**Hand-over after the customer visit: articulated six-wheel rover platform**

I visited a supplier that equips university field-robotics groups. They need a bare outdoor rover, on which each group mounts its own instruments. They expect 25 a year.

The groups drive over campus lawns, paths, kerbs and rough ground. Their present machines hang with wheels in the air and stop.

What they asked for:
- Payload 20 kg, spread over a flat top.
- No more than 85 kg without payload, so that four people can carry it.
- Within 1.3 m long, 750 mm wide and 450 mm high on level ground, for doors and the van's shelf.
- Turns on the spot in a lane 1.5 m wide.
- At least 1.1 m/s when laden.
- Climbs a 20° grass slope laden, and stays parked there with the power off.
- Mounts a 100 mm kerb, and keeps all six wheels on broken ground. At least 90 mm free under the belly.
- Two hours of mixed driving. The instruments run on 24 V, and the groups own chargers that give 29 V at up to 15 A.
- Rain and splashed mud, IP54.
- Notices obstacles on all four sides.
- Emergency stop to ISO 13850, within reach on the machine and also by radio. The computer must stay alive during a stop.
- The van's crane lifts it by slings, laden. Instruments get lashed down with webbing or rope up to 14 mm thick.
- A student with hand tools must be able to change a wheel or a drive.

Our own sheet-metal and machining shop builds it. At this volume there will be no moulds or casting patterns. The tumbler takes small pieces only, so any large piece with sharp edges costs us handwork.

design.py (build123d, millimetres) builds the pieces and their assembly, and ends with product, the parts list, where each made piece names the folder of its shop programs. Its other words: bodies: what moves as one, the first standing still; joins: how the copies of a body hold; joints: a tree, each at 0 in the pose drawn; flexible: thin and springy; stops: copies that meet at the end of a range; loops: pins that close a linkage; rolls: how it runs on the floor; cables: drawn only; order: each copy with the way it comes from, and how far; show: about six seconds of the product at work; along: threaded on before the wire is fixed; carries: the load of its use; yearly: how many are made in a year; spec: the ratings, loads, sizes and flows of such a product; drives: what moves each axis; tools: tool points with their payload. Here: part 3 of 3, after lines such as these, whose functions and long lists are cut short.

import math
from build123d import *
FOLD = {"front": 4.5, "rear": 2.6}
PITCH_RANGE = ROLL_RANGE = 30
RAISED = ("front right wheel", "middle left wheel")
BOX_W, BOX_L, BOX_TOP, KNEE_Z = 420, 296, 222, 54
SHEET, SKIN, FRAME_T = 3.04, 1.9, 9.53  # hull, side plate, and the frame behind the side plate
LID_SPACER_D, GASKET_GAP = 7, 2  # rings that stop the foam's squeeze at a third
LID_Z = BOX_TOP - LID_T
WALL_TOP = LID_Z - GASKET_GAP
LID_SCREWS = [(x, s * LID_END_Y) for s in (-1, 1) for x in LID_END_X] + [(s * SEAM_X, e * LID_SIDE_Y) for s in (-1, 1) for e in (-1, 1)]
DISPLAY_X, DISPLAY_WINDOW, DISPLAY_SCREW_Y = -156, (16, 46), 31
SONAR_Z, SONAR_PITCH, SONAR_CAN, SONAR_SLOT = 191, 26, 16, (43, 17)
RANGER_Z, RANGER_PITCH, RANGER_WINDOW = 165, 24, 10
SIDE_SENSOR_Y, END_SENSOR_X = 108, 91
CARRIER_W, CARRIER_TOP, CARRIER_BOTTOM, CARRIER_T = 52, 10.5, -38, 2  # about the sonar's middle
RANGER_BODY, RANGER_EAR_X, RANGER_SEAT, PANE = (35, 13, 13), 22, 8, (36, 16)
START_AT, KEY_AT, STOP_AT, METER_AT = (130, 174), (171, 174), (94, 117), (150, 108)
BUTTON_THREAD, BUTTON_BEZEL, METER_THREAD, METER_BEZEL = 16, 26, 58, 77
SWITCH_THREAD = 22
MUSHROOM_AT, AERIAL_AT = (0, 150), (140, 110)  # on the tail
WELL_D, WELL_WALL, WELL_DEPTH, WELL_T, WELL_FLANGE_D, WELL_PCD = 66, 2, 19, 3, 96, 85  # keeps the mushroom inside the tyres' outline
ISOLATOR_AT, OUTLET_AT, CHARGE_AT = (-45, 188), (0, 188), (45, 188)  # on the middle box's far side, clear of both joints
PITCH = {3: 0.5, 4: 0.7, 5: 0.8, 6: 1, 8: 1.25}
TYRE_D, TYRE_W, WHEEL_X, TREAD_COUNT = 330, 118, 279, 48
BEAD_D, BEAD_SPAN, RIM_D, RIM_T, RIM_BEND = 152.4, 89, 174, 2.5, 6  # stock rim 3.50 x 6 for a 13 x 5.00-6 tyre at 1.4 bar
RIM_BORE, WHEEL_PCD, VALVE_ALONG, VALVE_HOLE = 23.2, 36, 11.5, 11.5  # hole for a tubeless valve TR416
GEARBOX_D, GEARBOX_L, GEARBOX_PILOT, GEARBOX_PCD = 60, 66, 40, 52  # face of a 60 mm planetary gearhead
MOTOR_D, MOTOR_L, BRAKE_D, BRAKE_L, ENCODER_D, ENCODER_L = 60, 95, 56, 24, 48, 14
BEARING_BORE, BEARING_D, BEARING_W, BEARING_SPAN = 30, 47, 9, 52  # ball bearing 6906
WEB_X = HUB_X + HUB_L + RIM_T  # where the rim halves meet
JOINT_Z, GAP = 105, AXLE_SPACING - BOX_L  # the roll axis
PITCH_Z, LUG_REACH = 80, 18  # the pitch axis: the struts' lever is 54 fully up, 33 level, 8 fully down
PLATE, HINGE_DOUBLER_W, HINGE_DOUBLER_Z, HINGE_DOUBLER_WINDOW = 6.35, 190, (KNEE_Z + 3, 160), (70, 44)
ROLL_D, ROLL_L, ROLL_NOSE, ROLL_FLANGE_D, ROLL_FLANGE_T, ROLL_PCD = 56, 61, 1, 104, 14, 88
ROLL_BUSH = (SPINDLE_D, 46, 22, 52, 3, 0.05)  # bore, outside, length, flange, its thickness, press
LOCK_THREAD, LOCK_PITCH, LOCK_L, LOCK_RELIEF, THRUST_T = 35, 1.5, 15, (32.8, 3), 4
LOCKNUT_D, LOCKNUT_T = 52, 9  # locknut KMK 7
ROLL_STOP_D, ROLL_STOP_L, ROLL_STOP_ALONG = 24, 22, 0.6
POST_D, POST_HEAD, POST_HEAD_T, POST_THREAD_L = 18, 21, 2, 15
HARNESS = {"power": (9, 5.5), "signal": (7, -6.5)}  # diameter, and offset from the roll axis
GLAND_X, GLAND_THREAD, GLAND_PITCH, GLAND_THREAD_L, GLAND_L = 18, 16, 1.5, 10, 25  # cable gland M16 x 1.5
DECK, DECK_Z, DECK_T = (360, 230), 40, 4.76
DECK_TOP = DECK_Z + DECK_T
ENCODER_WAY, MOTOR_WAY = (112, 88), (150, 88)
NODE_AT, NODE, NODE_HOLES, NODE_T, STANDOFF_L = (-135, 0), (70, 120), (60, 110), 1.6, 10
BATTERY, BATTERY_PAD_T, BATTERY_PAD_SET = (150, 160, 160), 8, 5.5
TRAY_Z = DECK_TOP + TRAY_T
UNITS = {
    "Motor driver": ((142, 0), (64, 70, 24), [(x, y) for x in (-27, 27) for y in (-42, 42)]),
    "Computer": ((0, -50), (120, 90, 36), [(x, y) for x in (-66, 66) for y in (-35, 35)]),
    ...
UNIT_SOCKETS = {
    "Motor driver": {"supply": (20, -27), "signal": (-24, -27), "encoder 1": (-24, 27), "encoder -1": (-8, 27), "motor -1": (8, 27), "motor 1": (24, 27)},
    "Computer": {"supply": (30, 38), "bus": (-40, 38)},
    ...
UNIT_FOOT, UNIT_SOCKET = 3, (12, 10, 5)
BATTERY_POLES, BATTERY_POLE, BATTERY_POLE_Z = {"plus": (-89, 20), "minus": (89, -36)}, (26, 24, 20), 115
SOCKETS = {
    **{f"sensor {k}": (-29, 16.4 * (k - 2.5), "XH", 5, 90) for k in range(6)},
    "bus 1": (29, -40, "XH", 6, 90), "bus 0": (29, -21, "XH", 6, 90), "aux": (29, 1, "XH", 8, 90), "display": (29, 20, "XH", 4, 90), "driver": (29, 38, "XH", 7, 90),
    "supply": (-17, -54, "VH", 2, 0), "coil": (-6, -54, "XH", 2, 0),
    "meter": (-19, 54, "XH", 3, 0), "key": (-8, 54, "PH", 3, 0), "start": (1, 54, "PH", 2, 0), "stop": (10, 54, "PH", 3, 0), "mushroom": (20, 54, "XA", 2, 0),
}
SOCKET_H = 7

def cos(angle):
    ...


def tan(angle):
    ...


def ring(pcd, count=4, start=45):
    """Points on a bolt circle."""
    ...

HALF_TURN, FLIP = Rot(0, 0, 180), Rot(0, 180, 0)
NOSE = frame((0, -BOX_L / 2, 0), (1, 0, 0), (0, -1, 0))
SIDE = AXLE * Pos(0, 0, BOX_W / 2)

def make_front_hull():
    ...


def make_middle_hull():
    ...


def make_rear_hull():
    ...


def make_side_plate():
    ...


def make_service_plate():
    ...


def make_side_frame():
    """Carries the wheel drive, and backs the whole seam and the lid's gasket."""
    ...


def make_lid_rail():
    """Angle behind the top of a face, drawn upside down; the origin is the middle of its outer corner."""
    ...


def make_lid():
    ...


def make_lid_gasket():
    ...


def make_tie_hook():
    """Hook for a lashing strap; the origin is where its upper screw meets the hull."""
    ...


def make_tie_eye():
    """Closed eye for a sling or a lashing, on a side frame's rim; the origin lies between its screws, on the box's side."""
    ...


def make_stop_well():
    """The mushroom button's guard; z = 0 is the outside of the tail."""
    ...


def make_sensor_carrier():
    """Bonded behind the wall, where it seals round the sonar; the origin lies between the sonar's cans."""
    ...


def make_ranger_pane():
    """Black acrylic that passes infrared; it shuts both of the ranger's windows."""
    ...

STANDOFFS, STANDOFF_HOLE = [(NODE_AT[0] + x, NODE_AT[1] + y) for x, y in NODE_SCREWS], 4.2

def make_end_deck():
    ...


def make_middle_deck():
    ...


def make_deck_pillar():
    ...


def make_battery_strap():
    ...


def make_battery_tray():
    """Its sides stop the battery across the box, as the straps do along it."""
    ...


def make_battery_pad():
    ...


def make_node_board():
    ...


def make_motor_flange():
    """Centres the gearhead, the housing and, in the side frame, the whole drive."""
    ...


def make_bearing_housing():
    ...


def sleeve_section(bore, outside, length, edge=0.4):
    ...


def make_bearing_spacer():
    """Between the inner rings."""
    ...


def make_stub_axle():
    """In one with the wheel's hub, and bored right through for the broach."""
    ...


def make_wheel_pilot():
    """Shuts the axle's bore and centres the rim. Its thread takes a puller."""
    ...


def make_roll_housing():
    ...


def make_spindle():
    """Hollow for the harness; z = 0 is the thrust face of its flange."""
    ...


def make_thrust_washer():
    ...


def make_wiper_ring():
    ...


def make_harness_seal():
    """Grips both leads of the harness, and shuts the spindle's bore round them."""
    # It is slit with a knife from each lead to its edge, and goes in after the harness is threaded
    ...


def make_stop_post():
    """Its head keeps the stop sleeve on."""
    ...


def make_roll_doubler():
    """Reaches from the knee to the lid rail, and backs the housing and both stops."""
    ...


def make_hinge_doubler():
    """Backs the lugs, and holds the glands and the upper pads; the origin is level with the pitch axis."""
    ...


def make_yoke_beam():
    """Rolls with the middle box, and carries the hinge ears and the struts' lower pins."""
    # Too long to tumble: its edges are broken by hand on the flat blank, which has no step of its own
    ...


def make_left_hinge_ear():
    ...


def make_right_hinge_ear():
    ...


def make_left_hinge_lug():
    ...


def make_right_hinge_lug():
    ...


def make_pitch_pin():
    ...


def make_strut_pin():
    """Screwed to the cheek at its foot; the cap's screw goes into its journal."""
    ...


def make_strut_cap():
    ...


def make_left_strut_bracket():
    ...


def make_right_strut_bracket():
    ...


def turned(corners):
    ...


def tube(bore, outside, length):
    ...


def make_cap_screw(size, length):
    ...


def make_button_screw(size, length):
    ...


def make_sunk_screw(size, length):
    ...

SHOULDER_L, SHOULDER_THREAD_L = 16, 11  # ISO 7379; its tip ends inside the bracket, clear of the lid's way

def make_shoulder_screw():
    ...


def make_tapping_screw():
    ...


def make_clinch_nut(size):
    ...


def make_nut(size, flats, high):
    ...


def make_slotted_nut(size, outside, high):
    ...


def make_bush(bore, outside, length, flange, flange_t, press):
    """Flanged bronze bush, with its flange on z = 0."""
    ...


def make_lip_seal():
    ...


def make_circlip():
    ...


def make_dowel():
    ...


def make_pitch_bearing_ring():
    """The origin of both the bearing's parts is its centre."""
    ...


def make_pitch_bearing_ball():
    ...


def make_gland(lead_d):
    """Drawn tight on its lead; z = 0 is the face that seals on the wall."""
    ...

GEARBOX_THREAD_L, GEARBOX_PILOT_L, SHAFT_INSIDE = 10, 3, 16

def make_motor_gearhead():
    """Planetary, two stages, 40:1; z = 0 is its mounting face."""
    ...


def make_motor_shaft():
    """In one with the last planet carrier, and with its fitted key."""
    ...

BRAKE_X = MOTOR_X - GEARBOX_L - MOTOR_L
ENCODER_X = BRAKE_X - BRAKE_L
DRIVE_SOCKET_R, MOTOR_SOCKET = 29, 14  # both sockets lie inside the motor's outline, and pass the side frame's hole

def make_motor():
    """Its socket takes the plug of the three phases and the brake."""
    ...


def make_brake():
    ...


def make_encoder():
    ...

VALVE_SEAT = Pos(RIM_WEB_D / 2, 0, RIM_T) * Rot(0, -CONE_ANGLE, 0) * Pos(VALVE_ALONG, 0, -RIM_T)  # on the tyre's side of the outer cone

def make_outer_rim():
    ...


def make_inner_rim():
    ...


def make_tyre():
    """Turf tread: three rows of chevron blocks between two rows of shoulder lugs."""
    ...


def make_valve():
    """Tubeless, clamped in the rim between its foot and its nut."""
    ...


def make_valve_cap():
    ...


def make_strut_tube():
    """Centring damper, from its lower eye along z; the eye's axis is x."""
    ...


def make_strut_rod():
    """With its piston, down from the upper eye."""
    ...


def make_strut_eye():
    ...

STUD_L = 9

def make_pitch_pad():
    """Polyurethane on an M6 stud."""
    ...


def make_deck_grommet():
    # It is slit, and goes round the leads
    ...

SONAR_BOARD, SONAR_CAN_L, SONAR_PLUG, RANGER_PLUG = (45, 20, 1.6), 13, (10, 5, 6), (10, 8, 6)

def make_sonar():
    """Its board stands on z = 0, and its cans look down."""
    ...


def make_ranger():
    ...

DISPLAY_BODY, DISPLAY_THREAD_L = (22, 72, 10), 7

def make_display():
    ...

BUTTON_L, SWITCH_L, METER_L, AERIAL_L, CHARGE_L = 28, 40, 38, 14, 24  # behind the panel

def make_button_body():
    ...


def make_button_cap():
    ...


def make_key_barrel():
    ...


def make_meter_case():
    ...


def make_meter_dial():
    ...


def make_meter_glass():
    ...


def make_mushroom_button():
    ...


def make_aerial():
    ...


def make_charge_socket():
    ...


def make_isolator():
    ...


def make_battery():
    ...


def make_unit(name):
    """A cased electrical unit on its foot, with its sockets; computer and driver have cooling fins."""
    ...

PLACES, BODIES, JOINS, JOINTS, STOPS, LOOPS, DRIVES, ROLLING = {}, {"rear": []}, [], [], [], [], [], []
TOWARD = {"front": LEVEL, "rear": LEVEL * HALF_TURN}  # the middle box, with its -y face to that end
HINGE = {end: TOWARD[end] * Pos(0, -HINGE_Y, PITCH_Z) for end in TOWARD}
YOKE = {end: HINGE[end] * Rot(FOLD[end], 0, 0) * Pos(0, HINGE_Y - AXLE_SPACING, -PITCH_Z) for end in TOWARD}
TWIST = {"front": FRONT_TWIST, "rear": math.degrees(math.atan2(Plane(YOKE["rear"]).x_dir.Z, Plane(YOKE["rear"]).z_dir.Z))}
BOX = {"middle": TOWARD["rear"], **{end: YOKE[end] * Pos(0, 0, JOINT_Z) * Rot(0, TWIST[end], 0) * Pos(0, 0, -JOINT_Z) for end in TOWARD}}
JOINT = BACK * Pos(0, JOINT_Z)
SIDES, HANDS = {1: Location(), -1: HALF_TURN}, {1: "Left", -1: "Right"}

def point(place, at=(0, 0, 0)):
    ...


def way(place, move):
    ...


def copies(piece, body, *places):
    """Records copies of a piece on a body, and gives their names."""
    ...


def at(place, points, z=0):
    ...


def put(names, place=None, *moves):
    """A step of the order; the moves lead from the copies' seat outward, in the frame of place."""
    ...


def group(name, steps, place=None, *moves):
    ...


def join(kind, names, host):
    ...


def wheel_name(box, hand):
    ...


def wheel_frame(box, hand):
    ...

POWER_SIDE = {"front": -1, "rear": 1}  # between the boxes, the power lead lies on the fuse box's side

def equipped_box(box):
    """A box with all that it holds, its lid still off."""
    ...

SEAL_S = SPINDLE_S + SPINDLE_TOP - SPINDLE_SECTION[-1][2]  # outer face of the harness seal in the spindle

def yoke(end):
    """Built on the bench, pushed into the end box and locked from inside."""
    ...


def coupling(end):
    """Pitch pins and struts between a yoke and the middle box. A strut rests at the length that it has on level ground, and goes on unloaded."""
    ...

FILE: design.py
def road_wheel(box, hand):
    wheel, spin = wheel_name(box, hand), wheel_frame(box, hand)
    turning = lambda piece, x: copies(piece, wheel, spin * Pos(0, 0, x))
    tyre = turning("Tyre", WHEEL_X)
    rim = copies("Inner rim", wheel, spin * Pos(0, 0, WEB_X) * FLIP) + turning("Outer rim", WEB_X)
    valve = [name for piece in ("Valve", "Valve cap") for name in copies(piece, wheel, spin * Pos(0, 0, WEB_X) * VALVE_SEAT)]
    if wheel not in RAISED:
        ROLLING.append([wheel, tyre[0]])
    return [
        put(rim + tyre + valve, spin, 130),
        put(copies("Wheel screw", wheel, *at(spin, ring(WHEEL_PCD), WEB_X + RIM_T)), spin, 70),
        put(turning("Axle screw", WEB_X + RIM_T), spin, 70),
    ]


def lid(box):
    base = BOX[box]
    plate = copies("Lid", box, base * Pos(0, 0, LID_Z))
    steps = [
        put(plate),
        put(join("glue", copies("Lid gasket", box, base * Pos(0, 0, WALL_TOP)), plate), base, -20),
        put(join("glue", copies("Lid spacer", box, *at(base, LID_SCREWS, WALL_TOP)), plate), base, -20),
        put(copies("Status display", box, base * Pos(DISPLAY_X, 0, LID_Z)), base, -20),
        put(copies("Display screw", box, *at(base, [(DISPLAY_X, s * DISPLAY_SCREW_Y) for s in SIDES], BOX_TOP)), base, 20),
    ]
    return group(f"{box} lid", steps, base, 80) + [put(copies("Lid screw", box, *at(base, LID_SCREWS, BOX_TOP)), base, 60)]


def body_joints(end):
    """Roll and pitch of one end. The rear box is the root of the chain, so its joints run from it to the middle."""
    sign, chain = (1, ("middle", "front yoke", "front")) if end == "front" else (-1, ("rear", "rear yoke", "middle"))
    pitch = {"name": f"{end} pitch", "at": point(HINGE[end]), "axis": way(HINGE[end], (sign, 0, 0)), "range": [-PITCH_RANGE - FOLD[end], PITCH_RANGE - FOLD[end]]}
    roll = {"name": f"{end} roll", "at": point(YOKE[end] * JOINT), "axis": way(YOKE[end], (0, sign, 0)), "range": [-ROLL_RANGE - TWIST[end], ROLL_RANGE - TWIST[end]]}
    for k, joint in enumerate((pitch, roll)[::sign]):
        JOINTS.append({**joint, "type": "hinge", "on": chain[k], "moves": chain[k + 1], "holds_by": "load"})
    k = list(TOWARD).index(end)
    for limit, pad, stop in zip((0, 1), (1, 3), (2, 1)):
        STOPS.append({"joint": pitch["name"], "at": pitch["range"][limit], "between": [f"Right hinge ear-{k + 1}", f"Pitch pad-{4 * k + pad}"]})
        STOPS.append({"joint": roll["name"], "at": roll["range"][limit], "between": [f"Yoke beam-{k + 1}", f"Stop sleeve-{2 * k + stop}"]})


for end in ("rear", "front"):
    body_joints(end)
ORDER = group("middle box", equipped_box("middle"))
for end in TOWARD:
    ORDER += group(f"{end} box", equipped_box(end) + yoke(end), YOKE[end], (0, -150, 0)) + coupling(end)
for box in ("front", "middle", "rear"):
    ORDER += road_wheel(box, 1) + road_wheel(box, -1) + lid(box)


# ================================================================ Cables
BEND_RADIUS, HARNESS_RADIUS = 3.4, 3.1  # in diameters; the harness turns between its glands and the battery
HARNESS_BEND, GLAND_Y = 25, BOX_L / 2 - SHEET - PLATE - GLAND_L  # from seal or wall to the corner of a bend; the glands' inner ends
CROSS_Y = GLAND_Y - 4  # thin leads cross the middle box over the harness, where it leaves the glands
RED, BLACK, ORANGE, GREY_LEAD, BLUE, YELLOW = "red rubber", "black rubber", "orange rubber", "grey rubber", "blue rubber", "yellow rubber"
CABLES = []


def cable(d, finish, corners, bend=BEND_RADIUS):
    """A cable along corners (body, point), each of them rounded."""
    runs = [(b - a).normalized() for (_, a), (_, b) in zip(corners, corners[1:])]
    through = [(*corners[0], runs[0])]
    for (body, corner), before, after in zip(corners[1:], runs, runs[1:]):
        half, radius = before.get_angle(after) / 2, bend * d
        if half > 3:
            middle = corner + (after - before).normalized() * radius * (1 / cos(half) - 1)
            through += [(body, corner - before * radius * tan(half), before), (body, middle, (before + after).normalized()), (body, corner + after * radius * tan(half), after)]
        else:
            through.append((body, corner, (before + after).normalized()))
    through.append((*corners[-1], runs[-1]))
    CABLES.append({"d": d, "finish": finish, "through": [[body, [round(v, 2) for v in spot], [round(v, 4) for v in heading]] for body, spot, heading in through]})


def on(body, place, *spots):
    return [(body, (place * Pos(*spot)).position) for spot in spots]


def lead(box, d, finish, *spots):
    cable(d, finish, on(box, BOX[box], *spots))


def socket(unit, name, along=0):
    """The mouth of a socket on a unit or on the node board."""
    if unit == "node":
        return NODE_AT[0] + SOCKETS[name][0] + along, NODE_AT[1] + SOCKETS[name][1], DECK_Z + STANDOFF_L + NODE_T + SOCKET_H
    (x, y), case, _ = UNITS[unit]
    return x + UNIT_SOCKETS[unit][name][0], y + UNIT_SOCKETS[unit][name][1], DECK_TOP + case[2] + UNIT_SOCKET[2]


def over(z, start, *between):
    """Up from one socket to a height, by corners (x, y), and down to another."""
    return [start, *[(x, y, z) for x, y, *_ in (start, *between)], between[-1]]


def down(z, end):
    return (*end[:2], z), end


def behind(spot, length, turn):
    """Out of the back of a panel part, as far as y = turn."""
    return (spot[0], length - BOX_L / 2, spot[1]), (spot[0], turn, spot[1])


def sensor_leads(box):
    """The leads of a station's sonar and ranger run side by side, and end in one plug."""
    stations = [(SIDES[hand] * SIDE * Pos(hand * e * SIDE_SENSOR_Y, 0, -SKIN), k, z) for hand, e, k, z in ((-1, -1, 0, 124), (1, -1, 2, 138), (1, 1, 4, 138), (-1, 1, 5, 124))]
    if box != "middle":
        stations += [(NOSE * Pos(-END_SENSOR_X, 0, -SHEET), 1, 131), (NOSE * Pos(END_SENSOR_X, 0, -SHEET), 3, 145)]
    for wall, k, z in stations:
        inside, (lane_x, socket_y, socket_z) = wall * Pos(0, 0, -CARRIER_T) * FLIP, socket("node", f"sensor {k}")
        ranger = [point(inside, (0, RANGER_Z - (RANGER_BODY[1] + RANGER_PLUG[1]) / 2, RANGER_BODY[2] - RANGER_PLUG[2] / 2))]
        sonar = [point(inside, (0, SONAR_Z, depth)) for depth in (SONAR_PLUG[2], RANGER_BODY[2] + 4)]
        side = math.copysign(1, ranger[0][1])
        lane_z = z - 12 * (box == "rear" and side < 0)  # under the mushroom button
        for start, over_z, pins in ((ranger, lane_z, 2), (sonar, lane_z + 3, -2)):
            x, y, _ = start[-1]
            lane = [(x, side * (SIDE_SENSOR_Y - 6)), (lane_x, side * (SIDE_SENSOR_Y - 6))] if k in (1, 3) else [(lane_x, y)]
            lead(box, 2.5, GREY_LEAD, *start[:-1], *over(over_z, start[-1], *lane, (lane_x, socket_y + side * pins, socket_z)))


def drive_leads(box):
    """Each gearmotor has a plug for motor and brake, and one for encoder and Hall sensors; both leads go to the driver."""
    for hand in SIDES:
        x, y = hand * (BRAKE_X + MOTOR_SOCKET), MOTOR_WAY[1] - 4 * hand
        lead(box, 7, ORANGE, (x, DRIVE_SOCKET_R, 0), (x, y, 0), *over(105 - 5 * hand, (MOTOR_WAY[0], y, 0), socket("Motor driver", f"motor {hand}")))
        x, riser = hand * (ENCODER_X - ENCODER_L / 2), (ENCODER_WAY[0], ENCODER_WAY[1] - 3 * hand, 16)
        lead(box, 4.5, BLUE, (x, DRIVE_SOCKET_R, 0), (x, DRIVE_SOCKET_R + 10, 0), (x, *riser[1:]), *over(94 - 3 * hand, riser, socket("Motor driver", f"encoder {hand}")))
    lane_y, node = CROSS_Y if box == "middle" else 64, socket("node", "driver")
    lead(box, 4.5, BLUE, *over(90, socket("Motor driver", "signal"), (90, lane_y), (node[0], lane_y + 6 * (box != "middle")), node))
    plug, loop_y, loop_z = socket("node", "display"), 110, 180  # slack to lift the lid and pull this plug
    lead(box, 3, GREY_LEAD, (DISPLAY_X, 0, LID_Z - DISPLAY_BODY[2]), *[(x, y, loop_z) for x, y in ((DISPLAY_X, 0), (DISPLAY_X, loop_y), (plug[0], loop_y))], *down(loop_z, plug))


def harness(end):
    """Two leads that are fast in the middle box's glands. Their plugs pass the spindle, and go into the end box's driver and node."""
    hand, wall = -POWER_SIDE[end], BOX_L / 2
    for name, (d, aside) in HARNESS.items():
        x, z, gland_x = POWER_SIDE[end] * aside, JOINT_Z + aside, math.copysign(GLAND_X, aside)
        if name == "power":
            far, fuse = [(0, 35, z), *down(z, socket("Motor driver", "supply"))], socket("Fuse box", end)
            rise = [(gland_x, hand * 81, PITCH_Z), (32, hand * 90, 138)]  # between the battery's straps
            near = rise + [(fuse[0], 98, 120)] * (end == "front") + [*down(120, fuse)]
        else:
            far, node = [(0, 42, z), *down(z, socket("node", "bus 0"))], socket("node", "bus 0" if end == "front" else "bus 1")
            lane = [(-120, 94, 110), (-120, 15, JOINT_Z)] if end == "front" else [(-96, -94, 110)]
            near = [(gland_x, hand * 90, PITCH_Z), *lane, *down(JOINT_Z, node)]
        # Between spindle and gland each lead lies in an S, long enough for the whole pitch
        in_yoke = on(f"{end} yoke", YOKE[end], (0, wall - ROLL_L, z), (x, wall - 8, JOINT_Z), (x, wall + SEAL_S + HARNESS_BEND, JOINT_Z))
        at_gland = on("middle", TOWARD[end], (POWER_SIDE[end] * gland_x, -wall - HARNESS_BEND, PITCH_Z))
        cable(d, ORANGE if name == "power" else BLUE, on(end, BOX[end], *far[::-1]) + in_yoke + at_gland + on("middle", BOX["middle"], *near), HARNESS_RADIUS)


def supply_leads():
    pole = {name: (*spot, TRAY_Z + BATTERY_PAD_SET + BATTERY_POLE_Z) for name, spot in BATTERY_POLES.items()}
    fuse_out, lane_y, across_y = socket("Main fuse", "out"), socket("Contactor", "live")[1], -98
    low, high = ([(x, y, ISOLATOR_AT[1] + 5 * s) for x, y in ((BOX_W / 2 - SWITCH_L, ISOLATOR_AT[0]), (140, ISOLATOR_AT[0]), (140, across_y))] for s in (-1, 1))
    charge, charge_x = socket("Fuse box", "charge"), socket("Fuse box", "charge")[0]
    lead("middle", 7, RED, pole["plus"], socket("Main fuse", "in"))
    lead("middle", 7, RED, *low, (fuse_out[0], *low[-1][1:]), *down(low[-1][2], fuse_out))
    lead("middle", 7, RED, *high, (-70, *high[-1][1:]), *down(high[-1][2], socket("Contactor", "in")))
    lead("middle", 7, RED, *over(142, socket("Contactor", "out"), (-70, -95), (70, -95), socket("Fuse box", "feed")))
    lead("middle", 7, BLACK, *down(148, pole["minus"])[::-1], *down(98, socket("Fuse box", "return")))
    lead("middle", 4.5, RED, *over(150, socket("Contactor", "live"), (0, lane_y), socket("Fuse box", "live")))
    lead("middle", 7, ORANGE, *over(109, socket("Fuse box", "middle"), socket("Motor driver", "supply")))
    lead("middle", 6, BLACK, (BOX_W / 2 - CHARGE_L, *CHARGE_AT), *over(135, (charge_x, *CHARGE_AT), charge))
    lead("middle", 4.5, RED, (BOX_W / 2 - CHARGE_L, *OUTLET_AT), *over(155, (charge_x, *OUTLET_AT), socket("Fuse box", "outlet")))
    lead("middle", 4.5, RED, *over(150, socket("Fuse box", "logic"), (90, -89), (-90, -89), socket("node", "supply")))
    lead("middle", 3, YELLOW, *over(116, socket("Contactor", "coil"), socket("node", "coil")))
    lead("middle", 3.5, BLUE, *over(95, socket("Inertial sensor", "bus"), (92, CROSS_Y), (-97, CROSS_Y), (-97, 20), socket("node", "aux")))


def end_box_leads():
    plus, minus = [(METER_AT[0] + s * 14, METER_AT[1] + s * 10) for s in (1, -1)]  # the meter's studs, wired to its socket's outer pins
    # Each button has a plug of its own, which passes its hole in the nose
    panel = [(plus, METER_L, 2, RED, "meter", -2.5), (minus, METER_L, 2, BLACK, "meter", 2.5), (KEY_AT, BUTTON_L, 3, YELLOW, "key", 0), (START_AT, BUTTON_L, 3, GREY_LEAD, "start", 0), (STOP_AT, BUTTON_L, 3, YELLOW, "stop", 0)]
    for k, (spot, length, d, finish, name, along) in enumerate(panel):
        end, y, z = socket("node", name, along), 5 * k - 100, 126 - 2 * k
        lead("front", d, finish, *behind(spot, length, y), (40, y, z), (end[0], y, z), *down(z, end))
    lead("front", 4, RED, *over(88, socket("node", "aux"), socket("Converter", "supply")))
    lead("front", 3.5, RED, *over(99, socket("Converter", "out"), socket("Computer", "supply")))
    lead("front", 4, BLUE, *over(108, socket("Computer", "bus"), socket("node", "bus 1")))
    lead("rear", 4, YELLOW, *behind(MUSHROOM_AT, WELL_DEPTH + SWITCH_L, -70), (-115, -70, 120), *down(120, socket("node", "mushroom")))
    lead("rear", 4, BLUE, *over(88, socket("node", "aux"), socket("Radio", "supply")))
    lead("rear", 3, BLACK, *behind(AERIAL_AT, AERIAL_L, -100), (80, -50, 90), *down(90, socket("Radio", "aerial")))


for box in BOX:
    sensor_leads(box)
    drive_leads(box)
for end in TOWARD:
    harness(end)
supply_leads()
end_box_leads()


def placed(piece, shape):
    return [place * shape for place in PLACES[piece]]


if __name__ == "__main__":
    assembly = Compound(children=[
        *placed("Front hull", make_front_hull()),  # Front hull
        *placed("Middle hull", make_middle_hull()),  # Middle hull
        *placed("Rear hull", make_rear_hull()),  # Rear hull
        *placed("Side plate", make_side_plate()),  # Side plate
        *placed("Service plate", make_service_plate()),  # Service plate
        *placed("Side frame", make_side_frame()),  # Side frame
        *placed("Lid rail", make_lid_rail()),  # Lid rail
        *placed("Lid", make_lid()),  # Lid
        *placed("Lid gasket", make_lid_gasket()),  # Lid gasket
        *placed("Tie hook", make_tie_hook()),  # Tie hook
        *placed("Tie eye", make_tie_eye()),  # Tie eye
        *placed("Stop well", make_stop_well()),  # Stop well
        *placed("Sensor carrier", make_sensor_carrier()),  # Sensor carrier
        *placed("Ranger pane", make_ranger_pane()),  # Ranger pane
        *placed("End deck", make_end_deck()),  # End deck
        *placed("Middle deck", make_middle_deck()),  # Middle deck
        *placed("Deck pillar", make_deck_pillar()),  # Deck pillar
        *placed("Battery strap", make_battery_strap()),  # Battery strap
        *placed("Battery tray", make_battery_tray()),  # Battery tray
        *placed("Battery pad", make_battery_pad()),  # Battery pad
        *placed("Node board", make_node_board()),  # Node board
        *placed("Motor flange", make_motor_flange()),  # Motor flange
        *placed("Bearing housing", make_bearing_housing()),  # Bearing housing
        *placed("Bearing spacer", make_bearing_spacer()),  # Bearing spacer
        *placed("Stub axle", make_stub_axle()),  # Stub axle
        *placed("Wheel pilot", make_wheel_pilot()),  # Wheel pilot
        *placed("Roll housing", make_roll_housing()),  # Roll housing
        *placed("Spindle", make_spindle()),  # Spindle
        *placed("Thrust washer", make_thrust_washer()),  # Thrust washer
        *placed("Wiper ring", make_wiper_ring()),  # Wiper ring
        *placed("Harness seal", make_harness_seal()),  # Harness seal

        *placed("Stop post", make_stop_post()),  # Stop post
        *placed("Roll doubler", make_roll_doubler()),  # Roll doubler
        *placed("Hinge doubler", make_hinge_doubler()),  # Hinge doubler
        *placed("Yoke beam", make_yoke_beam()),  # Yoke beam
        *placed("Left hinge ear", make_left_hinge_ear()),  # Left hinge ear
        *placed("Right hinge ear", make_right_hinge_ear()),  # Right hinge ear
        *placed("Left hinge lug", make_left_hinge_lug()),  # Left hinge lug
        *placed("Right hinge lug", make_right_hinge_lug()),  # Right hinge lug
        *placed("Pitch pin", make_pitch_pin()),  # Pitch pin
        *placed("Strut pin", make_strut_pin()),  # Strut pin
        *placed("Strut cap", make_strut_cap()),  # Strut cap
        *placed("Left strut bracket", make_left_strut_bracket()),  # Left strut bracket
        *placed("Right strut bracket", make_right_strut_bracket()),  # Right strut bracket
        *placed("Tyre", make_tyre()),  # Tyre
        *placed("Outer rim", make_outer_rim()),  # Outer rim
        *placed("Inner rim", make_inner_rim()),  # Inner rim
        *placed("Valve", make_valve()),  # Valve
        *placed("Valve cap", make_valve_cap()),  # Valve cap
        *placed("Motor gearhead", make_motor_gearhead()),  # Motor gearhead
        *placed("Motor shaft", make_motor_shaft()),  # Motor shaft
        *placed("Motor", make_motor()),  # Motor
        *placed("Encoder", make_encoder()),  # Encoder
        *placed("Brake", make_brake()),  # Brake
        *placed("Bearing inner ring", turned(sleeve_section(BEARING_BORE, 38, BEARING_W, 0.3))),  # Bearing inner ring
        *placed("Bearing outer ring", turned(sleeve_section(38.1, BEARING_D, BEARING_W, 0.3))),  # Bearing outer ring
        *placed("Lip seal", make_lip_seal()),  # Lip seal
        *placed("Circlip", make_circlip()),  # Circlip
        *placed("Roll bush", make_bush(*ROLL_BUSH)),  # Roll bush
        *placed("Pitch bearing ring", make_pitch_bearing_ring()),  # Pitch bearing ring
        *placed("Pitch bearing ball", make_pitch_bearing_ball()),  # Pitch bearing ball
        *placed("Locknut", make_slotted_nut(LOCK_THREAD, LOCKNUT_D, LOCKNUT_T)),  # Locknut
        *placed("Stop sleeve", tube(POST_D, ROLL_STOP_D, ROLL_STOP_L)),  # Stop sleeve
        *placed("Pitch pad", make_pitch_pad()),  # Pitch pad
        *placed("Strut tube", make_strut_tube()),  # Strut tube
        *placed("Strut rod", make_strut_rod()),  # Strut rod
        *placed("Strut eye", make_strut_eye()),  # Strut eye
        *placed("Deck grommet", make_deck_grommet()),  # Deck grommet
        *placed("Power gland", make_gland(HARNESS["power"][0])),  # Power gland
        *placed("Signal gland", make_gland(HARNESS["signal"][0])),  # Signal gland
        *placed("Sonar", make_sonar()),  # Sonar
        *placed("Infrared ranger", make_ranger()),  # Infrared ranger
        *placed("Status display", make_display()),  # Status display
        *placed("Start button", make_button_body()),  # Start button
        *placed("Start button cap", make_button_cap()),  # Start button cap
        *placed("Stop button", make_button_body()),  # Stop button
        *placed("Stop button cap", make_button_cap()),  # Stop button cap
        *placed("Key switch", make_button_body()),  # Key switch
        *placed("Key barrel", make_key_barrel()),  # Key barrel
        *placed("Meter case", make_meter_case()),  # Meter case
        *placed("Meter dial", make_meter_dial()),  # Meter dial
        *placed("Meter glass", make_meter_glass()),  # Meter glass
        *placed("Mushroom button", make_mushroom_button()),  # Mushroom button
        *placed("Aerial", make_aerial()),  # Aerial
        *placed("Isolator", make_isolator()),  # Isolator
        *placed("Charge socket", make_charge_socket()),  # Charge socket
        *placed("Instrument outlet", make_charge_socket()),  # Instrument outlet
        *placed("Button nut", make_nut(BUTTON_THREAD, 19, 3)),  # Button nut
        *placed("Switch nut", make_nut(SWITCH_THREAD, 27, 4)),  # Switch nut
        *placed("Meter nut", make_slotted_nut(METER_THREAD, 65, 10)),  # Meter nut
        *placed("Battery", make_battery()),  # Battery
        *placed("Motor driver", make_unit("Motor driver")),  # Motor driver
        *placed("Computer", make_unit("Computer")),  # Computer
        *placed("Converter", make_unit("Converter")),  # Converter
        *placed("Radio", make_unit("Radio")),  # Radio
        *placed("Main fuse", make_unit("Main fuse")),  # Main fuse
        *placed("Contactor", make_unit("Contactor")),  # Contactor
        *placed("Fuse box", make_unit("Fuse box")),  # Fuse box
        *placed("Inertial sensor", make_unit("Inertial sensor")),  # Inertial sensor
        *placed("Clinch nut M4", make_clinch_nut(4)),  # Clinch nut M4
        *placed("Clinch nut M5", make_clinch_nut(5)),  # Clinch nut M5
        *placed("Clinch nut M6", make_clinch_nut(6)),  # Clinch nut M6
        *placed("Dowel", make_dowel()),  # Dowel
        *placed("Standoff", tube(3, STANDOFF_HOLE, STANDOFF_L)),  # Standoff
        *placed("Hull screw", make_sunk_screw(4, 12)),  # Hull screw
        *placed("Floor screw", make_button_screw(4, 12)),  # Floor screw
        *placed("Leg screw", make_sunk_screw(4, 16)),  # Leg screw
        *placed("Rail screw", make_sunk_screw(3, 10)),  # Rail screw
        *placed("Lid screw", make_button_screw(4, 12)),  # Lid screw
        *placed("Lid spacer", tube(4.3, LID_SPACER_D, GASKET_GAP)),  # Lid spacer
        *placed("Display screw", make_button_screw(3, 8)),  # Display screw
        *placed("Well screw", make_button_screw(4, 12)),  # Well screw
        *placed("Ranger screw", make_tapping_screw()),  # Ranger screw
        *placed("Pillar screw", make_button_screw(5, 12)),  # Pillar screw
        *placed("Deck screw", make_sunk_screw(5, 16)),  # Deck screw
        *placed("Board screw", make_cap_screw(3, 8)),  # Board screw
        *placed("Unit screw", make_cap_screw(3, 8)),  # Unit screw
        *placed("Strap screw", make_cap_screw(5, 14)),  # Strap screw
        *placed("Motor screw", make_cap_screw(5, 14)),  # Motor screw
        *placed("Housing screw", make_cap_screw(4, 12)),  # Housing screw
        *placed("Cartridge screw", make_cap_screw(6, 25)),  # Cartridge screw
        *placed("Wheel screw", make_cap_screw(6, 12)),  # Wheel screw
        *placed("Axle screw", make_cap_screw(8, 10)),  # Axle screw
        *placed("Roll housing screw", make_button_screw(8, 25)),  # Roll housing screw
        *placed("Spindle screw", make_cap_screw(6, 16)),  # Spindle screw
        *placed("Ear screw", make_button_screw(8, 20)),  # Ear screw
        *placed("Lug screw", make_cap_screw(8, 22)),  # Lug screw
        *placed("Stop screw", make_cap_screw(8, 22)),  # Stop screw
        *placed("Pitch pin screw", make_cap_screw(8, 35)),  # Pitch pin screw
        *placed("Strut pin screw", make_button_screw(8, 16)),  # Strut pin screw
        *placed("Strut cap screw", make_sunk_screw(4, 16)),  # Strut cap screw
        *placed("Shoulder screw", make_shoulder_screw()),  # Shoulder screw
    ])


def made(name, material, finish, **more):
    return {name: {"folder": name.lower().replace(" ", "_"), "material": material, "finish": finish, **more}}


def bought(name, finish, material, grams, *threads):
    return {"bought": name, "finish": finish, "material": material, "grams": grams, **({"threads": list(threads)} if threads else {})}


def thread(male, size, pitch, start, end, x=0, y=0):
    return {"male": male, "d": size, "pitch": pitch, "from": [x, y, start], "to": [x, y, end]}


def screw(name, finish="stainless steel"):
    return {"bought": name, "finish": finish}


def driving(distance, seconds, **ends):
    joints = {f"{end} {axis}": value for end, pair in ends.items() for axis, value in zip(("roll", "pitch"), pair)}
    wheels = dict.fromkeys(RAISED, round(math.degrees(2 * distance / TYRE_D)))
    return {"move": {"roll": distance, **wheels, **joints}, "seconds": seconds, "steady": True}


SHEET_ALLOY, BAR_ALLOY, GREY = "aluminium 5052-H32", "aluminium 6061-T6", "#77767a paint"
WHEEL = "wheel 13 x 5.00-6, complete: tubeless turf tyre on an aluminium rim 3.50 x 6, with valve"
GEARMOTOR = "geared brushless motor 24 V 250 W, 40:1, with spring-applied brake of 1 N m, encoder and two sockets"
STRUT = "self-centring damper 8/18, 250 N of preload both ways, 210 mm at rest, stroke 26 in and 14 out, with 8 mm eyes"
WHEEL_BEARING, PITCH_BEARING = "sealed ball bearing 6906, 30 x 47 x 9", "spherical plain bearing GE 15 C, 15 x 26 x 12, PTFE lined"
START, STOP, KEY, METER = "push button 16 mm, green, 24 V 2 A", "latching stop button 16 mm, red, normally closed, 24 V 2 A", "key switch 16 mm, 24 V 2 A", "round battery meter 24 V, 58 mm"
BUTTON_BARREL, GLAND_BARREL = thread(True, BUTTON_THREAD, 1, 0, -BUTTON_L), thread(True, GLAND_THREAD, GLAND_PITCH, 0, -GLAND_THREAD_L)

product = {
    "name": "Articulated six-wheel rover",
    "yearly": 25,
    "pieces": {
        **made("Front hull", SHEET_ALLOY, GREY),
        **made("Middle hull", SHEET_ALLOY, GREY),
        **made("Rear hull", SHEET_ALLOY, GREY),
        **made("Side plate", SHEET_ALLOY, GREY),
        **made("Service plate", SHEET_ALLOY, GREY),
        **made("Side frame", BAR_ALLOY, "aluminium"),
        **made("Lid rail", BAR_ALLOY, "aluminium"),
        **made("Lid", SHEET_ALLOY, GREY),
        **made("Lid gasket", "foam", "black foam"),
        **made("Tie hook", BAR_ALLOY, GREY),
        **made("Tie eye", BAR_ALLOY, GREY),
        **made("Stop well", BAR_ALLOY, "yellow paint"),
        **made("Sensor carrier", "PETG", "#8c2a30 plastic"),
        **made("Ranger pane", "acrylic", "#120c0e clear"),
        **made("End deck", SHEET_ALLOY, "aluminium"),
        **made("Middle deck", SHEET_ALLOY, "aluminium"),
        **made("Deck pillar", BAR_ALLOY, "aluminium"),
        **made("Battery strap", SHEET_ALLOY, "aluminium"),
        **made("Battery tray", SHEET_ALLOY, "aluminium"),
        **made("Battery pad", "foam", "black foam"),
        **made("Node board", "FR4", "green plastic"),
        **made("Motor flange", BAR_ALLOY, "aluminium"),
        **made("Bearing housing", BAR_ALLOY, "aluminium"),
        **made("Bearing spacer", BAR_ALLOY, "aluminium"),
        **made("Stub axle", "steel C45", "zinc steel"),
        **made("Wheel pilot", BAR_ALLOY, "aluminium"),
        **made("Roll housing", BAR_ALLOY, "aluminium"),
        **made("Spindle", "steel C45", "zinc steel"),
        **made("Thrust washer", "stainless steel 303", "stainless steel"),
        **made("Wiper ring", "felt", "grey felt"),
        **made("Harness seal", "rubber EPDM", "black rubber"),
        **made("Stop post", BAR_ALLOY, "aluminium"),
        **made("Roll doubler", SHEET_ALLOY, "aluminium"),
        **made("Hinge doubler", SHEET_ALLOY, "aluminium"),
        **made("Yoke beam", SHEET_ALLOY, "aluminium"),
        **made("Left hinge ear", BAR_ALLOY, "aluminium"),
        **made("Right hinge ear", BAR_ALLOY, "aluminium"),
        **made("Left hinge lug", BAR_ALLOY, "aluminium"),
        **made("Right hinge lug", BAR_ALLOY, "aluminium"),
        **made("Pitch pin", "stainless steel 420", "stainless steel"),
        **made("Strut pin", "stainless steel 303", "stainless steel"),
        **made("Strut cap", "stainless steel 303", "stainless steel"),
        **made("Left strut bracket", BAR_ALLOY, GREY),
        **made("Right strut bracket", BAR_ALLOY, GREY),
        "Tyre": bought(WHEEL, "black rubber", "rubber NR", 1750),
        "Outer rim": bought(WHEEL, "aluminium", "aluminium 5052-H32", 210),
        "Inner rim": bought(WHEEL, "aluminium", "aluminium 5052-H32", 300),
        "Valve": bought(WHEEL, "brass", "brass", 12),
        "Valve cap": bought(WHEEL, "black plastic", "PP", 0.3),
        "Motor gearhead": bought(GEARMOTOR, "steel", "steel", 1050, *[thread(False, 5, PITCH[5], 0, -GEARBOX_THREAD_L, x, y) for x, y in ring(GEARBOX_PCD, start=0)]),
        "Motor shaft": bought(GEARMOTOR, "steel", "steel", 105),
        "Motor": bought(GEARMOTOR, "black paint", "steel", 1200),
        "Encoder": bought(GEARMOTOR, "dark grey plastic", "PA6-GF30", 40),
        "Brake": bought(GEARMOTOR, "zinc steel", "steel", 280),
        "Bearing inner ring": bought(WHEEL_BEARING, "steel", "bearing steel 100Cr6", 19),
        "Bearing outer ring": bought(WHEEL_BEARING, "steel", "bearing steel 100Cr6", 26),
        "Lip seal": bought("radial shaft seal 35 x 44 x 7", "black rubber", "rubber NBR", 7),
        "Circlip": {**bought("circlip DIN 471 30 x 1.5", "blackened steel", "spring steel", 3.3), "flexible": True},
        "Roll bush": bought("flanged sintered bronze bush 40 x 46 x 25", "bronze", "sintered bronze", 78),
        "Pitch bearing ring": bought(PITCH_BEARING, "steel", "steel", 13),
        "Pitch bearing ball": bought(PITCH_BEARING, "chrome", "bearing steel 100Cr6", 14),
        "Locknut": bought("slotted locknut KMK 7, M35 x 1.5, with locking insert", "zinc steel", "steel", 70, thread(False, LOCK_THREAD, LOCK_PITCH, 0, LOCKNUT_T)),
        "Stop sleeve": bought("polyurethane sleeve 18 x 24 x 22, 90 Shore A", "black rubber", "TPU", 5),
        "Pitch pad": bought("polyurethane buffer 20 x 8 with M6 stud, 90 Shore A", "black rubber", "TPU", 9, thread(True, 6, PITCH[6], 0, -STUD_L)),
        "Strut tube": bought(STRUT, "black paint", "steel", 125),
        "Strut rod": bought(STRUT, "chrome", "steel", 45),
        "Strut eye": bought(STRUT, "black paint", "steel", 12),
        "Deck grommet": bought("split rubber grommet 20 x 26 for 5 mm sheet", "black rubber", "rubber EPDM", 3),
        "Power gland": bought("cable gland M16 x 1.5, IP68, for leads of 8 to 10 mm", "black plastic", "PA6", 8, GLAND_BARREL),
        "Signal gland": bought("cable gland M16 x 1.5, IP68, for leads of 5 to 8 mm", "black plastic", "PA6", 8, GLAND_BARREL),
        "Sonar": bought("ultrasonic range sensor 40 kHz, 5 V 15 mA", "aluminium", "aluminium", 9),
        "Infrared ranger": bought("infrared range sensor, 5 V 30 mA", "black plastic", "ABS", 5),
        "Status display": bought("sealed LCD status display, 5 V 20 mA", "#cfe3dc plastic", "PC", 20, *[thread(False, 3, PITCH[3], 0, -DISPLAY_THREAD_L, 0, s * DISPLAY_SCREW_Y) for s in SIDES]),
        "Start button": bought(START, "black plastic", "PA6-GF30", 12, BUTTON_BARREL),
        "Start button cap": bought(START, "#1c9a78 plastic", "PC", 1),
        "Stop button": bought(STOP, "#a02434 plastic", "PA6-GF30", 12, BUTTON_BARREL),
        "Stop button cap": bought(STOP, "stainless steel", "stainless steel 304", 4),
        "Key switch": bought(KEY, "black plastic", "PA6-GF30", 14, BUTTON_BARREL),
        "Key barrel": bought(KEY, "blackened steel", "zinc", 5),
        "Meter case": bought(METER, "black plastic", "ASA", 90, thread(True, METER_THREAD, 1.5, 0, -METER_L)),
        "Meter dial": bought(METER, "#4a504c paint", "aluminium", 8),
        "Meter glass": bought(METER, "#39413f clear", "PC", 12),
        "Mushroom button": bought("emergency stop button 22 mm, normally closed, 24 V 6 A", "red plastic", "PA6-GF30", 45, thread(True, SWITCH_THREAD, 1, 0, -SWITCH_L)),
        "Aerial": bought("puck antenna 2.4 GHz with M16 stud", "black plastic", "ASA", 40, thread(True, BUTTON_THREAD, 1, 0, -AERIAL_L)),
        "Isolator": bought("battery isolator switch 48 V 100 A, 22 mm", "red plastic", "PA6-GF30", 80, thread(True, SWITCH_THREAD, 1, 0, -SWITCH_L)),
        "Charge socket": bought("capped charging socket 30 V 20 A, 22 mm", "black plastic", "PA6-GF30", 25, thread(True, SWITCH_THREAD, 1, 0, -CHARGE_L)),
        "Instrument outlet": bought("capped, sealed outlet 30 V 10 A, 22 mm, that doesn't take the charger's plug", "black plastic", "PA6-GF30", 25, thread(True, SWITCH_THREAD, 1, 0, -CHARGE_L)),
        "Button nut": bought("panel nut M16 x 1", "nickel", "brass", 3, thread(False, BUTTON_THREAD, 1, 0, 3)),
        "Switch nut": bought("panel nut M22 x 1", "nickel", "brass", 8, thread(False, SWITCH_THREAD, 1, 0, 4)),
        "Meter nut": bought("ring nut M58 x 1.5", "black plastic", "PA6-GF30", 12, thread(False, METER_THREAD, 1.5, 0, 10)),
        "Battery": bought("LiFePO4 battery 25.6 V 30 Ah, 60 A, 120 A for 10 s, with protection circuit and thermistor", "#2b5a9c plastic", "ABS V0", 6800),
        "Motor driver": bought("two-channel brushless motor driver 24 V, 2 x 25 A, with encoder inputs, brake outputs and stop input", "#b03028 paint", "aluminium", 260),
        "Computer": bought("fanless computer 12 V 20 W with CAN port", "dark grey paint", "aluminium", 520),
        "Converter": bought("DC converter 24 V to 12 V, 36 W", "aluminium", "aluminium", 90),
        "Radio": bought("radio receiver 24 V 2 W with CAN port and stop relay", "black plastic", "ABS", 60),
        "Main fuse": bought("bolt-down fuse 32 V 80 A in its holder", "black plastic", "PA6-GF30 V0", 45),
        "Contactor": bought("contactor 100 A, coil 24 V 4 W", "black plastic", "PA6-GF30 V0", 260),
        "Fuse box": bought("fuse box 32 V with return bar: 3 x 30 A switched; 20 A charge, 5 A logic and 5 A outlet live", "dark grey plastic", "PA6-GF30 V0", 150),
        "Inertial sensor": bought("inertial sensor 24 V 0.5 W with CAN port", "orange paint", "aluminium", 20),
        "Clinch nut M4": screw("CLINCH M4"),
        "Clinch nut M5": screw("CLINCH M5"),
        "Clinch nut M6": screw("CLINCH M6"),
        "Dowel": screw("ISO2338 5x16"),
        "Standoff": screw("STANDOFF M3x10"),
        "Hull screw": screw("ISO10642 M4x12"),
        "Floor screw": screw("ISO7380 M4x12"),
        "Leg screw": screw("ISO10642 M4x16"),
        "Rail screw": screw("ISO10642 M3x10"),
        "Lid screw": screw("ISO7380 M4x12"),
        "Lid spacer": bought("spacer ring 4.3 x 7 x 2", "aluminium", "aluminium", 0.2),
        "Display screw": screw("ISO7380 M3x8"),
        "Well screw": screw("ISO7380 M4x12"),
        "Ranger screw": screw("TAPPING 2.9x9.5"),
        "Pillar screw": screw("ISO7380 M5x12"),
        "Deck screw": screw("ISO10642 M5x16"),
        "Board screw": screw("ISO4762 M3x8"),
        "Unit screw": screw("ISO4762 M3x8"),
        "Strap screw": screw("ISO4762 M5x14"),
        "Motor screw": screw("ISO4762 M5x14"),
        "Housing screw": screw("ISO4762 M4x12"),
        "Cartridge screw": screw("ISO4762 M6x25"),
        "Wheel screw": screw("ISO4762 M6x12", "zinc steel"),
        "Axle screw": screw("ISO4762 M8x10", "zinc steel"),
        "Roll housing screw": screw("ISO7380 M8x25"),
        "Spindle screw": screw("ISO4762 M6x16"),
        "Ear screw": screw("ISO7380 M8x20"),
        "Lug screw": screw("ISO4762 M8x22"),
        "Stop screw": screw("ISO4762 M8x22"),
        "Pitch pin screw": screw("ISO4762 M8x35"),
        "Strut pin screw": screw("ISO7380 M8x16"),
        "Strut cap screw": screw("ISO10642 M4x16"),
        "Shoulder screw": bought("shoulder screw ISO 7379 8 x 16, M6", "stainless steel", "stainless steel 304", 13, thread(True, 6, PITCH[6], 0, -SHOULDER_THREAD_L)),
    },
    "bodies": BODIES,
    "joins": JOINS,
    "joints": JOINTS,
    "stops": STOPS,
    "loops": LOOPS,
    "drives": DRIVES,
    "tools": [{"on": "Lid-2", "at": point(BOX["middle"], (0, 0, BOX_TOP)), "payload_kg": 20}],
    "rolls": {"along": [0, -1, 0], "wheels": ROLLING},
    # Rails, all from the 25.6 V 30 Ah battery through the 80 A fuse and the isolator, on 10 mm2 leads:
    #   drive 25.6 V, 60 A: contactor, then 30 A fuses to the three drivers, which draw 20 A each at most; 2 x 4 mm2, through the spindles to the end boxes.
    #   logic 25.6 V, 2 A: 5 A fuse, middle node, then the signal harness to the end nodes; it stays on during a stop.
    #   12 V, 3 A: converter on the front node's aux socket, for the computer.
    #   5 V, 1 A: a regulator on each node, for its controller, sensors and display.
    #   instruments 25.6 V, 5 A: own 5 A fuse, 2 x 1.5 mm2, outlet on the middle box; it stays on during a stop.
    #   charging 29 V, 15 A: socket on the middle box, 2 x 2.5 mm2, own 20 A fuse, then 6 mm2 to the live side of the contactor, which also feeds the fuses of logic and outlet.
    # Motors: 12.3 A rated, limited to 18.5 A; one driver channel of 25 A each, 3 x 2.5 mm2; each driver takes its orders from its node.
    #   The drivers ramp starts and ordinary stops at 1.5 m/s2.
    # Brakes: 0.3 A each, from the driver's two brake outputs, on two more cores of the motor's lead.
    # Encoders and Hall sensors: to the driver, which feeds them, counts in hardware and tells the node.
    # Sonars (5 V, ground, trigger, echo) and rangers (5 V, ground, signal): a lead each, and one five-pin plug a station on the node.
    # Stop loop, normally closed: logic rail, mushroom button, radio relay, harness, red button, key switch, harness.
    #   It feeds the contactor's coil (0.17 A, switched by the middle node) and each driver's stop input; when it opens, all six brakes close.
    # Start button and meter: their sockets on the front node. No fan.
    # Computer, radio, inertial sensor and nodes share one CAN pair; a TVS array clamps it at each of a node's three CAN sockets.
    # One board serves as all three nodes, so each box leaves some of its sockets empty.
    "cables": CABLES,
    "order": ORDER,
    "carries": [{"on": ["Lid-1", "Lid-2", "Lid-3"], "newtons": 200}],
    "show": [
        driving(250, 1.1, rear=(-TWIST["rear"], 12.7), front=(-TWIST["front"], -20.1)),
        driving(600, 0.9, rear=(-TWIST["rear"], 12.7), front=(-TWIST["front"], -20.1)),
        driving(850, 0.8, rear=(-TWIST["rear"], 12.7), front=(-TWIST["front"], -33)),
        driving(1200, 1.3, rear=(-2 * TWIST["rear"], 0), front=(-2 * TWIST["front"], 0)),
        driving(1500, 1.1, rear=(-TWIST["rear"], -4), front=(8, -20)),
        driving(1750, 0.9, rear=(0, 0), front=(0, 0)),
    ],
    "spec": {"grams": 65000, "volts": 25.6},
}
